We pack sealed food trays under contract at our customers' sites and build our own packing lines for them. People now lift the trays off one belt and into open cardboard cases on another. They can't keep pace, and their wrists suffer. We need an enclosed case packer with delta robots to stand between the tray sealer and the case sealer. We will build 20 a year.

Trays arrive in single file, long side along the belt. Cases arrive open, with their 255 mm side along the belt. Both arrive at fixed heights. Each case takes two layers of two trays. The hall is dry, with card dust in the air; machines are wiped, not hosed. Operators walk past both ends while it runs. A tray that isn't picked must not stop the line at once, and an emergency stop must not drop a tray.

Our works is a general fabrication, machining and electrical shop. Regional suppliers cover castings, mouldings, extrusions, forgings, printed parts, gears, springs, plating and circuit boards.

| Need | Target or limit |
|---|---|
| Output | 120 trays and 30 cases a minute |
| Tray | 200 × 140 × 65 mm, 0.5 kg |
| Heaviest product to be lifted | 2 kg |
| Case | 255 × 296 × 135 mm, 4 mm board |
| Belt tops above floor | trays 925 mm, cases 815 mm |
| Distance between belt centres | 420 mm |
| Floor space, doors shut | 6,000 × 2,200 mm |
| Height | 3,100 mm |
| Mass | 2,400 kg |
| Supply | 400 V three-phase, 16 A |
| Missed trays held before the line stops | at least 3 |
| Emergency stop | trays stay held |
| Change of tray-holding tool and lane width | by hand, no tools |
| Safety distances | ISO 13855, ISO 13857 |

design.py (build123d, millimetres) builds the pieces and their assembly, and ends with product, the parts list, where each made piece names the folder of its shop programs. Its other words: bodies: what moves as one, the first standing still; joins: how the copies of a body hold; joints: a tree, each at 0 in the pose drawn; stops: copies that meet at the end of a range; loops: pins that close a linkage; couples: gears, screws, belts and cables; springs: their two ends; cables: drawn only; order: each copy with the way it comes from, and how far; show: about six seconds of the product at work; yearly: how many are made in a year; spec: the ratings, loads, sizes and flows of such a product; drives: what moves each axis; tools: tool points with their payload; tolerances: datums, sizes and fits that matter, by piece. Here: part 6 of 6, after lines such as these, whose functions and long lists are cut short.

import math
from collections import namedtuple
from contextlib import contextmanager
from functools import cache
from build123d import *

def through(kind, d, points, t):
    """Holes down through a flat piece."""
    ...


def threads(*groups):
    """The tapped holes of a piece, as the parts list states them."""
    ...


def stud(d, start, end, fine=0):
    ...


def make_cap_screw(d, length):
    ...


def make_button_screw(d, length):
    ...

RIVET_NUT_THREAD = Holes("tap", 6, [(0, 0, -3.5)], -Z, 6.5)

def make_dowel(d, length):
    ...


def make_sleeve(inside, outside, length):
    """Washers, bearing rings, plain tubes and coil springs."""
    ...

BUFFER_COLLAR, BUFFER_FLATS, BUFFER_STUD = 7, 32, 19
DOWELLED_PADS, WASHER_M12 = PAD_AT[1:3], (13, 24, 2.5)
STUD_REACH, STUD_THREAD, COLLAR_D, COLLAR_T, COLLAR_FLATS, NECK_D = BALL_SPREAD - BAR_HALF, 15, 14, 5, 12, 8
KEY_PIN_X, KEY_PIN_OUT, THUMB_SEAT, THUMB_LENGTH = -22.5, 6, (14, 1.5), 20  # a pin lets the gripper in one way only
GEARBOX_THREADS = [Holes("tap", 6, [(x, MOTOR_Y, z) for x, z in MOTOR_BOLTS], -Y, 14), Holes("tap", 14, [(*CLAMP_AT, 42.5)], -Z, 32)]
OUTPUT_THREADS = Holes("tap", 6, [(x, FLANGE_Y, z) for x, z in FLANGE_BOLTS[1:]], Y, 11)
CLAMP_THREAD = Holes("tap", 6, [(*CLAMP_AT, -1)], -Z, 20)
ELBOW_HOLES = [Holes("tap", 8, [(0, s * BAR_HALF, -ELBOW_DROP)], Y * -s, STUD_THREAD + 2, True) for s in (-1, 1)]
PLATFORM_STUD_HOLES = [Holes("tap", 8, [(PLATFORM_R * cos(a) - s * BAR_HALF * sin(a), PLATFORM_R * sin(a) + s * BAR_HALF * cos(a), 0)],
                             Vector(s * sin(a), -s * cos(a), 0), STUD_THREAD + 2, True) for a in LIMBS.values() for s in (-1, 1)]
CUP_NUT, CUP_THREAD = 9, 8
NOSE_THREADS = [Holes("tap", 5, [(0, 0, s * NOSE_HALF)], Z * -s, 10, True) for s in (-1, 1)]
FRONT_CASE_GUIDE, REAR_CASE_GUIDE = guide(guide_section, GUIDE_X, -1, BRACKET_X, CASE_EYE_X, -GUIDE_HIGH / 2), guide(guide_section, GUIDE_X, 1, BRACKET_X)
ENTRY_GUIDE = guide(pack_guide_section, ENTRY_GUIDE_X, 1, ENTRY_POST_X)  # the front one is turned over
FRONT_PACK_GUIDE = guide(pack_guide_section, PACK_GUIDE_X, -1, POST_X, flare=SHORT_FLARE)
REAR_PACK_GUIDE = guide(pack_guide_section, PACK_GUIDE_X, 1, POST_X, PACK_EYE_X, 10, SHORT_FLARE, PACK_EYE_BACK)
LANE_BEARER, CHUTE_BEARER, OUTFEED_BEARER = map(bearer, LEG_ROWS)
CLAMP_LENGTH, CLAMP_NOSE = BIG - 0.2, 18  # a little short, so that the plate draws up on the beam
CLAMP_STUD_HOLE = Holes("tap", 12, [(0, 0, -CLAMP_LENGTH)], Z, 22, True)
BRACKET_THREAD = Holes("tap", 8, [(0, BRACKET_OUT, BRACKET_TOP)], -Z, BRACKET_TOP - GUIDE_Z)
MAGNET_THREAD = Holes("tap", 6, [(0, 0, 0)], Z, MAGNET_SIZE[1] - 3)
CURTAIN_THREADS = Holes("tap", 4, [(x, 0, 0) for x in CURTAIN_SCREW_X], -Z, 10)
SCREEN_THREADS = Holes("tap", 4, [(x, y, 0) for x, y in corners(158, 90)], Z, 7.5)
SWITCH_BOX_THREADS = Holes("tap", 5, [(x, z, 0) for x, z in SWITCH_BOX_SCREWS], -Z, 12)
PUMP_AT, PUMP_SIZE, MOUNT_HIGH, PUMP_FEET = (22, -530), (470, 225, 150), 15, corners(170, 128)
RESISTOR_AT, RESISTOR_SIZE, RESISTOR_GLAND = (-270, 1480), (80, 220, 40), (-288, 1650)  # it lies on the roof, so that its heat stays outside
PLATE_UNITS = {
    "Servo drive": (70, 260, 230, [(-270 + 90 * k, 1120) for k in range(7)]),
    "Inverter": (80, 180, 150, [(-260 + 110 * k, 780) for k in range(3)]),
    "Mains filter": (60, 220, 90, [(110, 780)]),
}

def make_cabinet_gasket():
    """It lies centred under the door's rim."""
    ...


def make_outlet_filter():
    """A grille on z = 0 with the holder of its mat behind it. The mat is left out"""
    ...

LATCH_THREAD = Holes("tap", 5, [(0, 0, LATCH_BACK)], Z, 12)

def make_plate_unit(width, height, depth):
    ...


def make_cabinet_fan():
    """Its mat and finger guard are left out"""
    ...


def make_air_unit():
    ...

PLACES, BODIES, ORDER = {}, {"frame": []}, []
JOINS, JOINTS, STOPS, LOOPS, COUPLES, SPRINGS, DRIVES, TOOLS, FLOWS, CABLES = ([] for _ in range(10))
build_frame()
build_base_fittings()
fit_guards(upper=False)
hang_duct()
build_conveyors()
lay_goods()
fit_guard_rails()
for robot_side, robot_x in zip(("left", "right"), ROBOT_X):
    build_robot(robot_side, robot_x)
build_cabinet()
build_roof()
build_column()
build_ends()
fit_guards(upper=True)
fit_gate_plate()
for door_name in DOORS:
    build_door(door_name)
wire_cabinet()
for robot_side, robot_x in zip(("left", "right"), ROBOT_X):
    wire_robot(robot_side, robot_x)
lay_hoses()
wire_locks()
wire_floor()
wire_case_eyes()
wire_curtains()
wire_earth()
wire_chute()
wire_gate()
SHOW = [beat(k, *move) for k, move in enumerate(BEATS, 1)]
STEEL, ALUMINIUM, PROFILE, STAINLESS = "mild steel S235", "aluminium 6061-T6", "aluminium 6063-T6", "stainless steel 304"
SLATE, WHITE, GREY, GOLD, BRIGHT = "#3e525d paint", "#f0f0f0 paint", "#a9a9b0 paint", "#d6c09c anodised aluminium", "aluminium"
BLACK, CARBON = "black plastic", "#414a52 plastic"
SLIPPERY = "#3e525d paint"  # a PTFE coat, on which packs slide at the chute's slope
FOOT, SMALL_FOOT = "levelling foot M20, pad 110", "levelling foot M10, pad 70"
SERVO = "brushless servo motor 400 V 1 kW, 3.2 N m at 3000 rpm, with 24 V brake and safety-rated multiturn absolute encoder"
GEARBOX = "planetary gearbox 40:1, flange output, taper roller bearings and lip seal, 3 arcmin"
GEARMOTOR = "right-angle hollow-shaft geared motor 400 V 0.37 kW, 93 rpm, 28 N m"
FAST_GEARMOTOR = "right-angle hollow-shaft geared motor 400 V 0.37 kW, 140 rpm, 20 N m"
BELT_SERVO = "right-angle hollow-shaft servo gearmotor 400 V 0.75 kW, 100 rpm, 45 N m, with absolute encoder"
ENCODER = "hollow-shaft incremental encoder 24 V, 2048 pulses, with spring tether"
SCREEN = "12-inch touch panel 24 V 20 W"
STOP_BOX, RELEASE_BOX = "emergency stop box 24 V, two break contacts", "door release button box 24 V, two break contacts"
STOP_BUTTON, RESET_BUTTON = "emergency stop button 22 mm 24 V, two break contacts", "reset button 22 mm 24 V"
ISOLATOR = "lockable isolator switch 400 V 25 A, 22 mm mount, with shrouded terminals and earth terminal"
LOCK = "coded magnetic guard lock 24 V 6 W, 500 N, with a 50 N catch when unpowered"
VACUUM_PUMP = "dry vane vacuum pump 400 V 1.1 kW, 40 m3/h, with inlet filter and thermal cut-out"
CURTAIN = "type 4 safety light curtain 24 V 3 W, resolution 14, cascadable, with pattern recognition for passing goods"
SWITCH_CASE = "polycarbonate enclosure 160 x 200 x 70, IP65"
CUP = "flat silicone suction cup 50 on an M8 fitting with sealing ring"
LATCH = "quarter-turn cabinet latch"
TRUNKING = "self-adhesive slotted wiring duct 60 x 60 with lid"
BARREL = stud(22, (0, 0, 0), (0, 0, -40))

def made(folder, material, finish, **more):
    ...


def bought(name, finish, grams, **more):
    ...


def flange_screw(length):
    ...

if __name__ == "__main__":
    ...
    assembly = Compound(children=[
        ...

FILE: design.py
        *[place * make_plate_unit(*PLATE_UNITS["Mains filter"][:3]) for place in PLACES["Mains filter"]],  # Mains filter
        *[place * make_plate_unit(*RESISTOR_SIZE) for place in PLACES["Brake resistor"]],  # Brake resistor
        *[place * make_cabinet_fan() for place in PLACES["Cabinet fan"]],  # Cabinet fan
        *[place * make_outlet_filter() for place in PLACES["Outlet filter"]],  # Outlet filter
        *[place * make_cabinet_gasket() for place in PLACES["Cabinet gasket"]],  # Cabinet gasket
        *[place * make_air_unit() for place in PLACES["Air unit"]],  # Air unit
        *[place * make_button_screw(5, 8) for place in PLACES["Button screw M5x8"]],  # Button screw M5x8
        *[place * make_button_screw(5, 10) for place in PLACES["Button screw M5x10"]],  # Button screw M5x10
        *[place * make_button_screw(6, 10) for place in PLACES["Button screw M6x10"]],  # Button screw M6x10
        *[place * make_button_screw(6, 25) for place in PLACES["Button screw M6x25"]],  # Button screw M6x25
        *[place * make_cap_screw(3, 8) for place in PLACES["Cap screw M3x8"]],  # Cap screw M3x8
        *[place * make_cap_screw(4, 8) for place in PLACES["Cap screw M4x8"]],  # Cap screw M4x8
        *[place * make_cap_screw(4, 10) for place in PLACES["Cap screw M4x10"]],  # Cap screw M4x10
        *[place * make_cap_screw(4, 20) for place in PLACES["Cap screw M4x20"]],  # Cap screw M4x20
        *[place * make_cap_screw(4, 25) for place in PLACES["Cap screw M4x25"]],  # Cap screw M4x25
        *[place * make_cap_screw(5, 12) for place in PLACES["Cap screw M5x12"]],  # Cap screw M5x12
        *[place * make_cap_screw(5, 20) for place in PLACES["Cap screw M5x20"]],  # Cap screw M5x20
        *[place * make_cap_screw(5, 25) for place in PLACES["Cap screw M5x25"]],  # Cap screw M5x25
        *[place * make_cap_screw(5, 30) for place in PLACES["Cap screw M5x30"]],  # Cap screw M5x30
        *[place * make_cap_screw(6, 20) for place in PLACES["Cap screw M6x20"]],  # Cap screw M6x20
        *[place * make_cap_screw(6, 25) for place in PLACES["Cap screw M6x25"]],  # Cap screw M6x25
        *[place * make_cap_screw(6, 35) for place in PLACES["Cap screw M6x35"]],  # Cap screw M6x35
        *[place * make_cap_screw(6, 60) for place in PLACES["Cap screw M6x60"]],  # Cap screw M6x60
        *[place * make_cap_screw(6, 75) for place in PLACES["Cap screw M6x75"]],  # Cap screw M6x75
        *[place * make_cap_screw(8, 70) for place in PLACES["Cap screw M8x70"]],  # Cap screw M8x70
        *[place * make_cap_screw(10, 35) for place in PLACES["Cap screw M10x35"]],  # Cap screw M10x35
        *[place * make_cap_screw(10, 45) for place in PLACES["Cap screw M10x45"]],  # Cap screw M10x45
        *[place * make_cap_screw(10, 70) for place in PLACES["Cap screw M10x70"]],  # Cap screw M10x70
        *[place * make_cap_screw(12, 30) for place in PLACES["Cap screw M12x30"]],  # Cap screw M12x30
        *[place * make_cap_screw(12, 35) for place in PLACES["Cap screw M12x35"]],  # Cap screw M12x35
        *[place * make_sleeve(*WASHER_M12) for place in PLACES["Washer M12"]],  # Washer M12
        *[place * make_dowel(5, 16) for place in PLACES["Dowel 5x16"]],  # Dowel 5x16
        *[place * make_dowel(6, 16) for place in PLACES["Dowel 6x16"]],  # Dowel 6x16
        *[place * make_dowel(8, 24) for place in PLACES["Dowel 8x24"]],  # Dowel 8x24
    ])

product = {
    "name": "Enclosed case packer with two delta robots",
    "yearly": 20,
    "pieces": {
        "Plain post": made("plain_post", STEEL, SLATE),
        "Signal post": made("signal_post", STEEL, SLATE),
        "Corner piece": made("corner_piece", STEEL, SLATE),
        "Front top beam": made("front_top_beam", STEEL, SLATE),
        "Rear top beam": made("rear_top_beam", STEEL, SLATE),
        "End beam": made("end_beam", STEEL, SLATE),
        "Header": made("header", STEEL, SLATE),
        "Front long beam": made("front_long_beam", STEEL, SLATE),
        "Rear long beam": made("rear_long_beam", STEEL, SLATE),
        "Base stub": made("base_stub", STEEL, SLATE),
        "Base tie": made("base_tie", STEEL, SLATE),
        "Sill": made("sill", STEEL, SLATE),
        "Cabinet bearer": made("cabinet_bearer", STEEL, SLATE),
        "Mid post": made("mid_post", STEEL, SLATE),
        "Cross beam": made("cross_beam", STEEL, SLATE),
        "Rafter": made("rafter", STEEL, SLATE),
        "Purlin": made("purlin", STEEL, SLATE),
        "End rafter": made("end_rafter", STEEL, SLATE),
        "Top brace": made("top_brace", STEEL, SLATE),
        "Low brace": made("low_brace", STEEL, SLATE),
        "Tray bearer": made("tray_bearer", STEEL, SLATE),
        "Bin post": made("bin_post", STEEL, SLATE),
        "Bin shelf": made("bin_shelf", STEEL, SLATE),
        "Foot plate": made("foot_plate", STEEL, SLATE),
        "Post cap": made("post_cap", STEEL, SLATE),
        "Robot pad": made("robot_pad", STEEL, SLATE),
        "Dowelled pad": made("dowelled_pad", STEEL, SLATE),
        "Tab": made("tab", STEEL, SLATE),
        "Hinge lug": made("hinge_lug", STEEL, SLATE),
        "Case stay": made("case_stay", STEEL, SLATE),
        "Product stay": made("product_stay", STEEL, SLATE),
        "Long stay": made("long_stay", STEEL, SLATE),
        "Infeed tie": made("infeed_tie", STEEL, SLATE),
        "Hanger": made("hanger", STEEL, SLATE),
        "Foot pad": bought(FOOT, BLACK, 180),
        "Foot stud": bought(FOOT, "stainless steel", 300, threads=stud(20, (0, 0, 150), (0, 0, 50))),
        "Lock nut M20": {"bought": "ISO4035 M20"},
        "Base plate": made("base_plate", ALUMINIUM, BRIGHT),
        "Arm hub": made("arm_hub", ALUMINIUM, GOLD),
        "Rod socket": made("rod_socket", ALUMINIUM, GOLD),
        "Stem": made("stem", ALUMINIUM, GOLD),
        "Elbow head": made("elbow_head", ALUMINIUM, GOLD, threads=threads(*ELBOW_HOLES)),
        "Platform": made("platform", ALUMINIUM, GOLD, threads=threads(*PLATFORM_STUD_HOLES)),
        "Ball stud": made("ball_stud", "stainless steel 420", "stainless steel", threads=stud(8, (0, 0, -STUD_THREAD), (0, 0, -2.5))),
        "Socket liner": made("socket_liner", "acetal (POM)", "white plastic"),
        "Socket lip": bought("polyurethane wiper ring 20 x 28 x 4, Shore 80 A, food grade", "#c9b48c rubber", 1, material="rubber"),
        "Spring pin": made("spring_pin", "stainless steel 303", "stainless steel"),
        "Hook bush": made("hook_bush", "acetal (POM)", "white plastic"),
        "Clip": {"bought": "DIN6799 3.2"},
        "Manifold": made("manifold", "PA12", "#9aa0a6 plastic"),
        "Lock bush": made("lock_bush", "stainless steel 303", "stainless steel"),
        "Rod spring": made("rod_spring", "stainless steel 304", "stainless steel"),
        "Gearbox housing": bought(GEARBOX, GREY, 2400, threads=threads(*GEARBOX_THREADS)),
        "Gearbox output": bought(GEARBOX, "steel", 1100, threads=threads(OUTPUT_THREADS)),
        "Gearbox input": bought(GEARBOX, "steel", 300, threads=threads(CLAMP_THREAD)),
        "Access plug": bought("DIN 908 screw plug M14x1.5", "zinc steel", 14, threads=stud(14, (0, 0, 0), (0, 0, -8))),
        "Servo case": bought(SERVO, GREY, 3100),
        "Servo rotor": bought(SERVO, "steel", 900),
        "Stop post": made("stop_post", "steel C45", "zinc steel", threads=stud(16, (0, 0, -BUFFER_STUD), (0, 0, -3))),
        "Stop sleeve": bought("polyurethane tube 36 x 7, 90 Shore A, cut to length", "black rubber", 46, material="rubber"),
        "Cable cleat": bought("twin cable cleat for 8 to 11 mm, with rubber liner", BLACK, 14, material="PA6"),
        "Arm tube": bought("carbon fibre tube 60 x 2, cut to length", CARBON, 180, material="carbon fibre"),
        "Rod tube": bought("carbon fibre tube 20 x 1.5, cut to length", CARBON, 115, material="carbon fibre"),
        "Coupling seal": {"bought": "ORING 16x3"},
        "Flange seal": {"bought": "ORING 15x2"},
        "Thumb screw": bought("DIN 464 knurled thumb screw M6 x 20, with locking patch", "stainless steel", 29, threads=stud(6, (0, 0, 0), (0, 0, -THUMB_LENGTH))),
        "Suction cup": bought(CUP, "#b9bec4 rubber", 9, material="silicone"),
        "Cup fitting": bought(CUP, "aluminium", 7, threads=stud(8, (0, 0, 0), (0, 0, CUP_THREAD))),
        "Cup insert": {"bought": "INSERT M8x10"},
        "Hose fitting": bought("push-in fitting M10x1 with sealing ring, for 10 mm hose", "brass", 18, threads=stud(10, (0, 0, 0), (0, 0, -9), 1)),
        "Arm tie": bought("cable tie 4.8 x 250", BLACK, 2, material="PA6"),
        "Rod tie": bought("cable tie 4.8 x 120", BLACK, 1, material="PA6"),
        "Rod clip": bought("spring clip for a 20 tube, with a saddle for a 10 hose", "#c4c8cc plastic", 22, material="PA6"),
        "Pack": bought("sealed food tray 200 x 140 x 65", "#56606a plastic", 500, prop=True),
        "Lane bearer": made("lane_bearer", STEEL, SLATE, threads=threads(*LANE_BEARER.holes)),
        "Chute bearer": made("chute_bearer", STEEL, SLATE, threads=threads(*CHUTE_BEARER.holes)),
        "Outfeed bearer": made("outfeed_bearer", STEEL, SLATE, threads=threads(*OUTFEED_BEARER.holes)),
        "Clamp plate": made("clamp_plate", STEEL, SLATE),
        "Catch bin": made("catch_bin", STEEL, SLATE),
        "Bin magnet": bought("pot magnet 25 x 15 with M6 thread, 40 N", "zinc steel", 45, threads=threads(MAGNET_THREAD)),
        "Hood lid": made("hood_lid", STEEL, SLATE),
        "Hinge stile": made("hinge_stile", STEEL, SLATE),
        "Shut stile": made("shut_stile", STEEL, SLATE),
        "Wide door bar": made("wide_door_bar", STEEL, SLATE),
        "Medium door bar": made("medium_door_bar", STEEL, SLATE),
        "Narrow door bar": made("narrow_door_bar", STEEL, SLATE),
        "Hinge leaf": made("hinge_leaf", STEEL, SLATE),
        "Column back": made("column_back", STEEL, SLATE),
        "Service panel": made("service_panel", STEEL, SLATE),
        "Transom": made("transom", STEEL, SLATE),
        "Roof sheet": made("roof_sheet", STEEL, SLATE),
        "End roof sheet": made("end_roof_sheet", STEEL, SLATE),
        "Roof floor": made("roof_floor", STEEL, SLATE),
        "Roof strip": made("roof_strip", STEEL, SLATE),
        "Roof channel": made("roof_channel", STEEL, SLATE),
        "Roof duct": made("roof_duct", STEEL, SLATE),
        "Cable riser": made("cable_riser", STEEL, SLATE),
        "Clamp stud": made("clamp_stud", STEEL, SLATE, threads=stud(12, (0, 0, CLAMP_NOSE), (0, 0, 3.5)) + threads(CLAMP_STUD_HOLE)),
        "Chute": made("chute", STEEL, SLIPPERY),
        "Chute lug": made("chute_lug", STEEL, SLIPPERY),
        "Hood": made("hood", STEEL, SLATE),
        "Pump hood": made("pump_hood", STEEL, SLATE),
        "Column head": made("column_head", STEEL, WHITE),
        "Column foot": made("column_foot", STEEL, WHITE),
        "Hatch": made("hatch", STEEL, WHITE),
        "Hatch strip": made("hatch_strip", STEEL, WHITE),
        "Fascia": made("fascia", STEEL, WHITE),
        "Cabinet shell": made("cabinet_shell", STEEL, "#85898c paint"),
        "Cabinet floor": made("cabinet_floor", STEEL, "#85898c paint"),
        "Cabinet roof": made("cabinet_roof", STEEL, "#85898c paint"),
        "Cabinet lip": made("cabinet_lip", STEEL, "#85898c paint"),
        "Cabinet door": made("cabinet_door", STEEL, "#85898c paint"),
        "Plate bearer": made("plate_bearer", STEEL, "#85898c paint"),
        "Mounting plate": made("mounting_plate", "galvanised steel DX51D", "zinc steel"),
        "Wide end pane": made("wide_end_pane", "PC", "clear"),
        "Medium end pane": made("medium_end_pane", "PC", "clear"),
        "Narrow end pane": made("narrow_end_pane", "PC", "clear"),
        "Medium pane": made("medium_pane", "PC", "clear"),
        "Narrow pane": made("narrow_pane", "PC", "clear"),
        "Left guard": made("left_guard", "PC", "clear"),
        "Right guard": made("right_guard", "PC", "clear"),
        "Upper guard": made("upper_guard", "PC", "clear"),
        "Gate plate": made("gate_plate", "PC", "clear"),
        "Left guard rail": made("left_guard_rail", STEEL, SLATE),
        "Right guard rail": made("right_guard_rail", STEEL, SLATE),
        "Stand leg": made("stand_leg", PROFILE, BRIGHT),
        "Leg sole": made("leg_sole", STAINLESS, "stainless steel"),
        "Case leg": made("case_leg", PROFILE, BRIGHT),
        "Product leg": made("product_leg", PROFILE, BRIGHT),
        "Chute leg": made("chute_leg", PROFILE, BRIGHT),
        "Bin leg": made("bin_leg", PROFILE, BRIGHT),
        "Stand bar": made("stand_bar", PROFILE, BRIGHT),
        "Side rail": made("side_rail", PROFILE, BRIGHT),
        "Front case guide": made("front_case_guide", PROFILE, BRIGHT, threads=threads(*FRONT_CASE_GUIDE.holes)),
        "Rear case guide": made("rear_case_guide", PROFILE, BRIGHT, threads=threads(*REAR_CASE_GUIDE.holes)),
        "Entry guide": made("entry_guide", PROFILE, BRIGHT, threads=threads(*ENTRY_GUIDE.holes)),
        "Front pack guide": made("front_pack_guide", PROFILE, BRIGHT, threads=threads(*FRONT_PACK_GUIDE.holes)),
        "Rear pack guide": made("rear_pack_guide", PROFILE, BRIGHT, threads=threads(*REAR_PACK_GUIDE.holes)),
        "End plate": made("end_plate", ALUMINIUM, BRIGHT),
        "Bearing cap": bought("ribbed push-in cap for a 36 bore", "#d0d2d6 plastic", 2, material="HDPE"),
        "Front cheek": made("front_cheek", STAINLESS, "stainless steel"),
        "Rear cheek": made("rear_cheek", STAINLESS, "stainless steel"),
        "Nose bar": made("nose_bar", "stainless steel 303", "stainless steel", threads=threads(*NOSE_THREADS)),
        "Jack block": made("jack_block", ALUMINIUM, BRIGHT),
        "Nip plate": made("nip_plate", STAINLESS, "stainless steel"),
        "Bed spacer": made("bed_spacer", ALUMINIUM, BRIGHT),
        "Guide post": made("guide_post", ALUMINIUM, BRIGHT),
        "Guide pin": made("guide_pin", "stainless steel 303", "stainless steel", threads=stud(8, (0, 0, -11), (0, 0, -2.5))),
        "Case drive roller": made("case_drive_roller", "steel C45", "zinc steel"),
        "Case idler roller": made("case_idler_roller", "steel C45", "zinc steel"),
        "Product drive roller": made("product_drive_roller", "steel C45", "zinc steel"),
        "Infeed bed": made("infeed_bed", STAINLESS, "stainless steel"),
        "Infeed belt": bought("polyurethane conveyor belt with a hinge-pin lace, infeed lane", "#26242a rubber", 800, material="rubber"),
        "Loading bed": made("loading_bed", STAINLESS, "stainless steel"),
        "Loading belt": bought("polyurethane conveyor belt with a hinge-pin lace, loading lane", "#3f9fc8 rubber", 4000, material="rubber"),
        "Outfeed bed": made("outfeed_bed", STAINLESS, "stainless steel"),
        "Outfeed belt": bought("polyurethane conveyor belt with a hinge-pin lace, outfeed lane", "#8d9094 rubber", 2300, material="rubber"),
        "Product bed": made("product_bed", STAINLESS, "stainless steel"),
        "Product belt": bought("polyurethane conveyor belt with a hinge-pin lace, product lane", "#1d343b rubber", 3600, material="rubber"),
        "Bearing inner": {"bought": "BEARING 6004"},
        "Bearing outer": {"bought": "BEARING 6004"},
        "Key": bought("DIN 6885 A key 6 x 6 x 40", "steel", 11),
        "Gearmotor case": bought(GEARMOTOR, GREY, 7600),
        "Gearmotor shaft": bought(GEARMOTOR, "steel", 250),
        "Fast gearmotor case": bought(FAST_GEARMOTOR, GREY, 7600),
        "Fast gearmotor shaft": bought(FAST_GEARMOTOR, "steel", 250),
        "Belt servo case": bought(BELT_SERVO, GREY, 6800),
        "Belt servo shaft": bought(BELT_SERVO, "steel", 250),
        "Encoder case": bought(ENCODER, GREY, 350),
        "Encoder shaft": bought(ENCODER, "steel", 250),
        "Encoder tether": bought(ENCODER, "stainless steel", 10),
        "Small foot pad": bought(SMALL_FOOT, BLACK, 50),
        "Small foot stud": bought(SMALL_FOOT, "stainless steel", 60, threads=stud(10, (0, 0, 115), (0, 0, 35))),
        "Lock nut M10": {"bought": "ISO4035 M10"},
        "Press nut M5": {"bought": "CLINCH M5"},
        "Press nut M6": {"bought": "CLINCH M6", "material": "hardened stainless steel A286", "finish": "stainless steel"},  # the grade for stainless sheet
        "Rivet nut": bought("knurled rivet nut M6 with small head, a threaded insert for a 3 mm wall", "zinc steel", 3, material="steel", threads=threads(RIVET_NUT_THREAD)),
        "Earth stud": {"bought": "STUD M6x15"},
        "Ring lug": bought("ring terminal M6 for a 6 mm2 earth wire", "brass", 3),
        "Hex screw M6x50": {"bought": "ISO4017 M6x50"},
        "Hex screw M6x90": {"bought": "ISO4017 M6x90"},
        "Hex screw M6x120": {"bought": "ISO4017 M6x120"},
        "Lock nut M6": {"bought": "ISO4032 M6"},
        "Flange screw M6x10": flange_screw(10),
        "Flange screw M6x16": flange_screw(16),
        "Flange screw M6x20": flange_screw(20),
        "Flange screw M6x25": flange_screw(25),
        "Flange screw M6x30": flange_screw(30),
        "Box grommet": bought("rubber grommet for a 12 hole", "black rubber", 1, material="rubber"),
        "Locking nut M6": {"bought": "ISO7040 M6"},
        "Guide bracket": bought("conveyor guide bracket, polyamide, for a 12 mm pin", "#27363d plastic", 130, threads=threads(BRACKET_THREAD)),
        "Star knob": bought("star knob 50 with M8 stud", BLACK, 40, threads=stud(8, (0, 0, 0), (0, 0, 24))),
        "Photocell": bought("diffuse photocell sensor 24 V", "#2d5d8c plastic", 20),
        "Sensor hub": bought("sensor distributor box 24 V, seven M12 sockets and a trunk plug, IP67", "#a9a9b0 plastic", 450),
        "Case": bought("corrugated stacking tray 255 x 296 x 135", "#c9a48c paint", 160, material="card", prop=True),
        "Long tray": bought("wire mesh cable tray 100 x 85, long length", "zinc steel", 3300),
        "Front tray": bought("wire mesh cable tray 100 x 85, front length", "zinc steel", 950),
        "Rear tray": bought("wire mesh cable tray 100 x 85, rear length", "zinc steel", 370),
        "Pane sleeve": bought("spacer sleeve 10 x 6.4 x 5.5", "stainless steel", 2),
        "Pane screw": bought("guard screw M6 x 16 with captive cone washer", "#22303a plastic", 9, threads=stud(6, (0, 0, 0), (0, 0, -16))),
        "Gate knob": bought("star knob 32 with M6 x 20 stud and captive washer 26", BLACK, 22, threads=stud(6, (0, 0, 0), (0, 0, -20))),
        "Gate sensor": bought("coded safety sensor 24 V 1 W, PL d, range 12, which reports the code of its tag", "#55555c plastic", 40),
        "Gate tag": bought("coded tag 16 for a safety sensor, with a code for each gate plate", BLACK, 2),
        "Pivot screw": bought("ISO 7379 shoulder screw 10 x 10, M8, 12.9, with locking patch", "blackened steel", 20, threads=stud(8, (0, 0, 0), (0, 0, -13))),
        "Thrust washer": {"bought": "NYLON M10"},
        "Door lock": bought(LOCK, "#c4c4ca plastic", 600),
        "Curtain sender": bought(f"{CURTAIN}, sender", "#55555c plastic", 200, threads=threads(CURTAIN_THREADS)),
        "Curtain receiver": bought(f"{CURTAIN}, receiver", "#55555c plastic", 200, threads=threads(CURTAIN_THREADS)),
        "Lock strike": made("lock_strike", STEEL, "zinc steel"),
        "Lock tag": bought("coded tag 16 for a magnetic guard lock", BLACK, 2),
        "Screen case": bought(SCREEN, BLACK, 2300, threads=threads(SCREEN_THREADS)),
        "Screen glass": bought(SCREEN, "#c8f0f2 plastic", 180),
        "Stop button": bought(STOP_BUTTON, "#f2d25c plastic", 50, threads=BARREL),
        "Stop cap": bought(STOP_BUTTON, "#e5303c plastic", 15),
        "Reset button": bought(RESET_BUTTON, "#55555c plastic", 30, threads=BARREL),
        "Reset cap": bought(RESET_BUTTON, "#e5303c plastic", 5),
        "Badge reader": bought("RFID badge reader 24 V, 22 mm mount", "#9c9ca2 plastic", 70, threads=BARREL),
        "Isolator": bought(ISOLATOR, "#f2d25c plastic", 180, threads=BARREL),
        "Isolator handle": bought(ISOLATOR, "#e5303c plastic", 20),
        "Isolator box": bought(SWITCH_CASE, "#d8d8dc plastic", 260, material="PC", threads=threads(SWITCH_BOX_THREADS)),
        "Isolator box lid": bought(SWITCH_CASE, "#d8d8dc plastic", 150, material="PC"),
        "Panel nut": bought("panel nut M22x1.5", BLACK, 4, threads=threads(through("tap", 22, [(0, 0)], 6))),
        "Gland nut": bought("gland nut M16x1.5", "brass", 8, threads=threads(through("tap", 16, [(0, 0)], 5))),
        "Stop box base": bought(STOP_BOX, "#d8d8dc plastic", 90),
        "Stop box lid": bought(STOP_BOX, "#f2d97a plastic", 60),
        "Stop box button": bought(STOP_BOX, "#e5303c plastic", 20),
        "Release box base": bought(RELEASE_BOX, "#b4b4ba plastic", 90),
        "Release box lid": bought(RELEASE_BOX, "#b4b4ba plastic", 60),
        "Release box button": bought(RELEASE_BOX, "#b5485a plastic", 5),
        "Light bar": bought("LED status bar 24 V 8 W", "#8c9096 plastic", 260),
        "Roof grommet": bought("rubber grommet for a 50 hole", "black rubber", 8, material="rubber"),
        "Post grommet": bought("rubber grommet for a 25 hole", "black rubber", 4, material="rubber"),
        "Hood grommet": bought("rubber grommet for an 80 hole", "black rubber", 14, material="rubber"),
        "Air grommet": bought("rubber grommet for a 30 hole", "black rubber", 4, material="rubber"),
        "Floor entry": bought("multi-cable grommet with strain relief, for a 110 hole", "black rubber", 90, material="rubber"),
        "Roof entry": bought("multi-cable grommet with strain relief, for a 100 hole", "black rubber", 75, material="rubber"),
        "Blanking plug": bought("snap-in blanking plug for a 60 hole", "#2f4c58 plastic", 14, material="HDPE"),
        "Cable gland": bought("cable gland M16x1.5 with blind insert", "#30343a plastic", 12, threads=stud(16, (0, 0, 0), (0, 0, -11))),
        "Power gland": bought("cable gland M16x1.5 for 5 to 10 mm", "#30343a plastic", 10, threads=stud(16, (0, 0, 0), (0, 0, -11))),
        "Silencer": bought("bulkhead vent silencer M16x1.5", "#30343a plastic", 20, threads=stud(16, (0, 0, 0), (0, 0, -11))),
        "Standoff": {"bought": "STANDOFF M3x10"},
        "Junction board": made("junction_board", "FR4", "green plastic"),
        "Vacuum valve": bought("vacuum solenoid valve unit G1/2 24 V 8 W with non-return valve, 2 W blow-off valve and vacuum switch", "aluminium", 750),
        "Pump body": bought(VACUUM_PUMP, "#a3a2aa paint", 36000),
        "Pump riser": bought(VACUUM_PUMP, "brass", 350),
        "Pump filter": bought(VACUUM_PUMP, "#23333c paint", 900),
        "Pump elbow": bought(VACUUM_PUMP, "brass", 250),
        "Pump mount": bought("anti-vibration mount 28 x 15 with two M6 studs", "black rubber", 25, threads=stud(6, (0, 0, 0), (0, 0, -8)) + stud(6, (0, 0, MOUNT_HIGH), (0, 0, MOUNT_HIGH + 14))),
        "Latch barrel": bought(LATCH, BLACK, 60, threads=BARREL),
        "Latch spindle": bought(LATCH, "zinc steel", 30, threads=threads(LATCH_THREAD)),
        "Latch tongue": bought("tongue for a quarter-turn latch", "zinc steel", 17),
        "DIN rail": bought("DIN rail 35 x 7.5", "zinc steel", 210),
        "Level trunk": bought(TRUNKING, "#8d9296 plastic", 330),
        "Upright trunk": bought(TRUNKING + ", 1 m", "#8d9296 plastic", 530),
        "Main breaker": bought("three-pole circuit breaker 400 V 16 A", "#e4e4e0 plastic", 350),
        "Supply breaker": bought("three-pole circuit breaker 400 V 6 A", "#e4e4e0 plastic", 350),
        "Inverter breaker": bought("three-pole circuit breaker 400 V 6 A, curve D", "#e4e4e0 plastic", 350),
        "Pump breaker": bought("motor-protection circuit breaker 400 V, 2.5 to 4 A", "#5a6068 plastic", 300),
        "Pump contactor": bought("motor contactor 400 V 9 A, 24 V coil", "#5a6068 plastic", 300),
        "Fuse block": bought("electronic fuse 24 V, eight channels of 1 to 10 A", "#c9ccd0 plastic", 280),
        "Contactor": bought("safety contactor 400 V 25 A, 24 V coil", "#5a6068 plastic", 380),
        "Power supply": bought("power supply 400 V to 24 V 20 A", "#b8bcc0 plastic", 1500),
        "Motion controller": bought("motion controller 24 V 25 W with EtherCAT and OPC UA", "#3c4046 plastic", 900),
        "IO block": bought("input and output cards 24 V, 32 in, 16 out, encoder input", "#c9ccd0 plastic", 450),
        "Safety controller": bought("two-channel safety controller 24 V", "#f2d25c plastic", 400),
        "Zone monitor": bought("safe kinematics monitor 24 V 6 W, PL d, for the Cartesian zones and speeds of two delta robots, with FSoE", "#f2d25c plastic", 300),
        "Network switch": bought("Ethernet switch 24 V, 8 ports", "#3c4046 plastic", 300),
        "Terminal strip": bought("terminal strip 400 V 32 A with earth terminals", "#9aa0a6 plastic", 900),
        "Servo drive": bought("servo drive 400 V, 3.5 A, 10.5 A peak, with safe stop, safe position over FSoE, DC-link terminals, brake chopper and 24 V brake output", "#3c4046 plastic", 2600),
        "Inverter": bought("inverter 400 V 0.37 kW with safe torque off", "#5a6068 plastic", 1300),
        "Mains filter": bought("three-phase mains filter 400 V 16 A", "#b8bcc0 plastic", 1400),
        "Brake resistor": bought("braking resistor 120 ohm 400 W, 5 kW peak, IP65, with thermal cut-out", "#b8bcc0 plastic", 1100),
        "Cabinet fan": bought("filter fan 255 x 255, 230 m3/h, IP54, 24 V 20 W", BLACK, 1300),
        "Outlet filter": bought("outlet filter 255 x 255 with mat, IP54", "#85898c plastic", 420),
        "Cabinet gasket": bought("self-adhesive EPDM foam seal 15 x 6", "black rubber", 60, material="foam"),
        "Air unit": bought("air filter and regulator G1/4 with gauge and lockable shut-off valve", "#8c9096 plastic", 450),
        "Button screw M5x8": {"bought": "ISO7380 M5x8"},
        "Button screw M5x10": {"bought": "ISO7380 M5x10"},
        "Button screw M6x10": {"bought": "ISO7380 M6x10"},
        "Button screw M6x25": {"bought": "ISO7380 M6x25"},
        "Cap screw M3x8": {"bought": "ISO4762 M3x8"},
        "Cap screw M4x8": {"bought": "ISO4762 M4x8"},
        "Cap screw M4x10": {"bought": "ISO4762 M4x10"},
        "Cap screw M4x20": {"bought": "ISO4762 M4x20"},
        "Cap screw M4x25": {"bought": "ISO4762 M4x25"},
        "Cap screw M5x12": {"bought": "ISO4762 M5x12"},
        "Cap screw M5x20": {"bought": "ISO4762 M5x20"},
        "Cap screw M5x25": {"bought": "ISO4762 M5x25"},
        "Cap screw M5x30": {"bought": "ISO4762 M5x30"},
        "Cap screw M6x20": {"bought": "ISO4762 M6x20"},
        "Cap screw M6x25": {"bought": "ISO4762 M6x25"},
        "Cap screw M6x35": {"bought": "ISO4762 M6x35"},
        "Cap screw M6x60": {"bought": "ISO4762 M6x60"},
        "Cap screw M6x75": {"bought": "ISO4762 M6x75"},
        "Cap screw M8x70": {"bought": "ISO4762 M8x70"},
        "Cap screw M10x35": {"bought": "ISO4762 M10x35"},
        "Cap screw M10x45": {"bought": "ISO4762 M10x45"},
        "Cap screw M10x70": {"bought": "ISO4762 M10x70"},
        "Cap screw M12x30": {"bought": "ISO4762 M12x30"},
        "Cap screw M12x35": {"bought": "ISO4762 M12x35"},
        "Washer M12": {"bought": "ISO7089 M12"},
        "Dowel 5x16": {"bought": "ISO2338 5x16"},
        "Dowel 6x16": {"bought": "ISO2338 6x16"},
        "Dowel 8x24": {"bought": "ISO2338 8x24"},
    },
    "bodies": BODIES,
    "joins": JOINS,
    "joints": JOINTS,
    "stops": STOPS,
    "loops": LOOPS,
    "couples": COUPLES,
    "springs": SPRINGS,
    "drives": DRIVES,
    "tools": TOOLS,
    # 400 V 3~ 16 A: mains, isolator, terminal strip, main breaker, filter. Every power cable has an earth core; frame, column, cabinet, its door and the service panel have their own wires.
    #   All that only the main breaker protects is wired in 2.5 mm2 (a 10 cable).
    #   Supply breaker: power supply. Pump breaker and pump contactor: the pump (2.6 A), which runs on through a stop, so that the packs stay gripped.
    #   Two safety contactors in series: servo drives (3.5 A, 10.5 A peak), and by the 6 A inverter breaker the inverters (1.2 A).
    #   Servo drives 1 to 6: robot motors and their 24 V brakes by an 11 cable (4 x 1.5 and 2 x 0.75), encoders by an 8 cable, through riser and roof duct.
    #   Servo drive 7: case belt, by the same two cables. Inverters 1 to 3: infeed, outfeed and product belts, by 9 cables (4 x 1.5) in the tray.
    #   All seven share one DC link (565 to 780 V, 2 x 2.5 mm2 from drive to drive), so a braking axis feeds the others; drive 7's chopper sends the rest to the resistor.
    #   A guard stop of six axes returns 6 x 27 J in 0.1 s, 3.2 kW at its peak, against 780 V on 120 ohm = 5 kW; two strokes a second return 324 W at most, against 400 W.
    # 24 V 20 A, 13 A used, from the power supply through the fuse block: 8 A for the drives' logic and brakes (6 A), 4 A each for the safety controller with locks and light curtains,
    #   for the IO block and for screen and fan, 2 A each for the motion controller, the zone monitor and the switch.
    #   Safety controller, two channels: five stop buttons, two door release buttons, the chain of six locks, the light curtains, the gate plate's sensor and the zone monitor; it stops the drives, and then drops their torque and both contactors.
    #   Light curtains: they let only the outline of a pack or case pass, and for its own length + 30 of belt travel. ISO 13855: 2000 mm/s x 0.16 s to a standstill + 30 = 350, which is x = 385.
    #   Zone monitor: from the three safe shoulder positions of each robot it works out where gripper, platform and lower rod ends would come to rest (20 ms, then 20 m/s2),
    #   and trips before that is left of x = 400 or right of x = 3125. At 2 m/s they run on 140, so the gripper's edge may work from x = 550.
    "cables": CABLES,
    "order": ORDER,
    "show": SHOW,
    "tolerances": {"together": [["Base plate", "Hanger"]]},
    "spec": {"grams": 1900000,
             "size": [5430, None, 2785], "volts": 400, "watts": 9000, "flows": FLOWS},
}
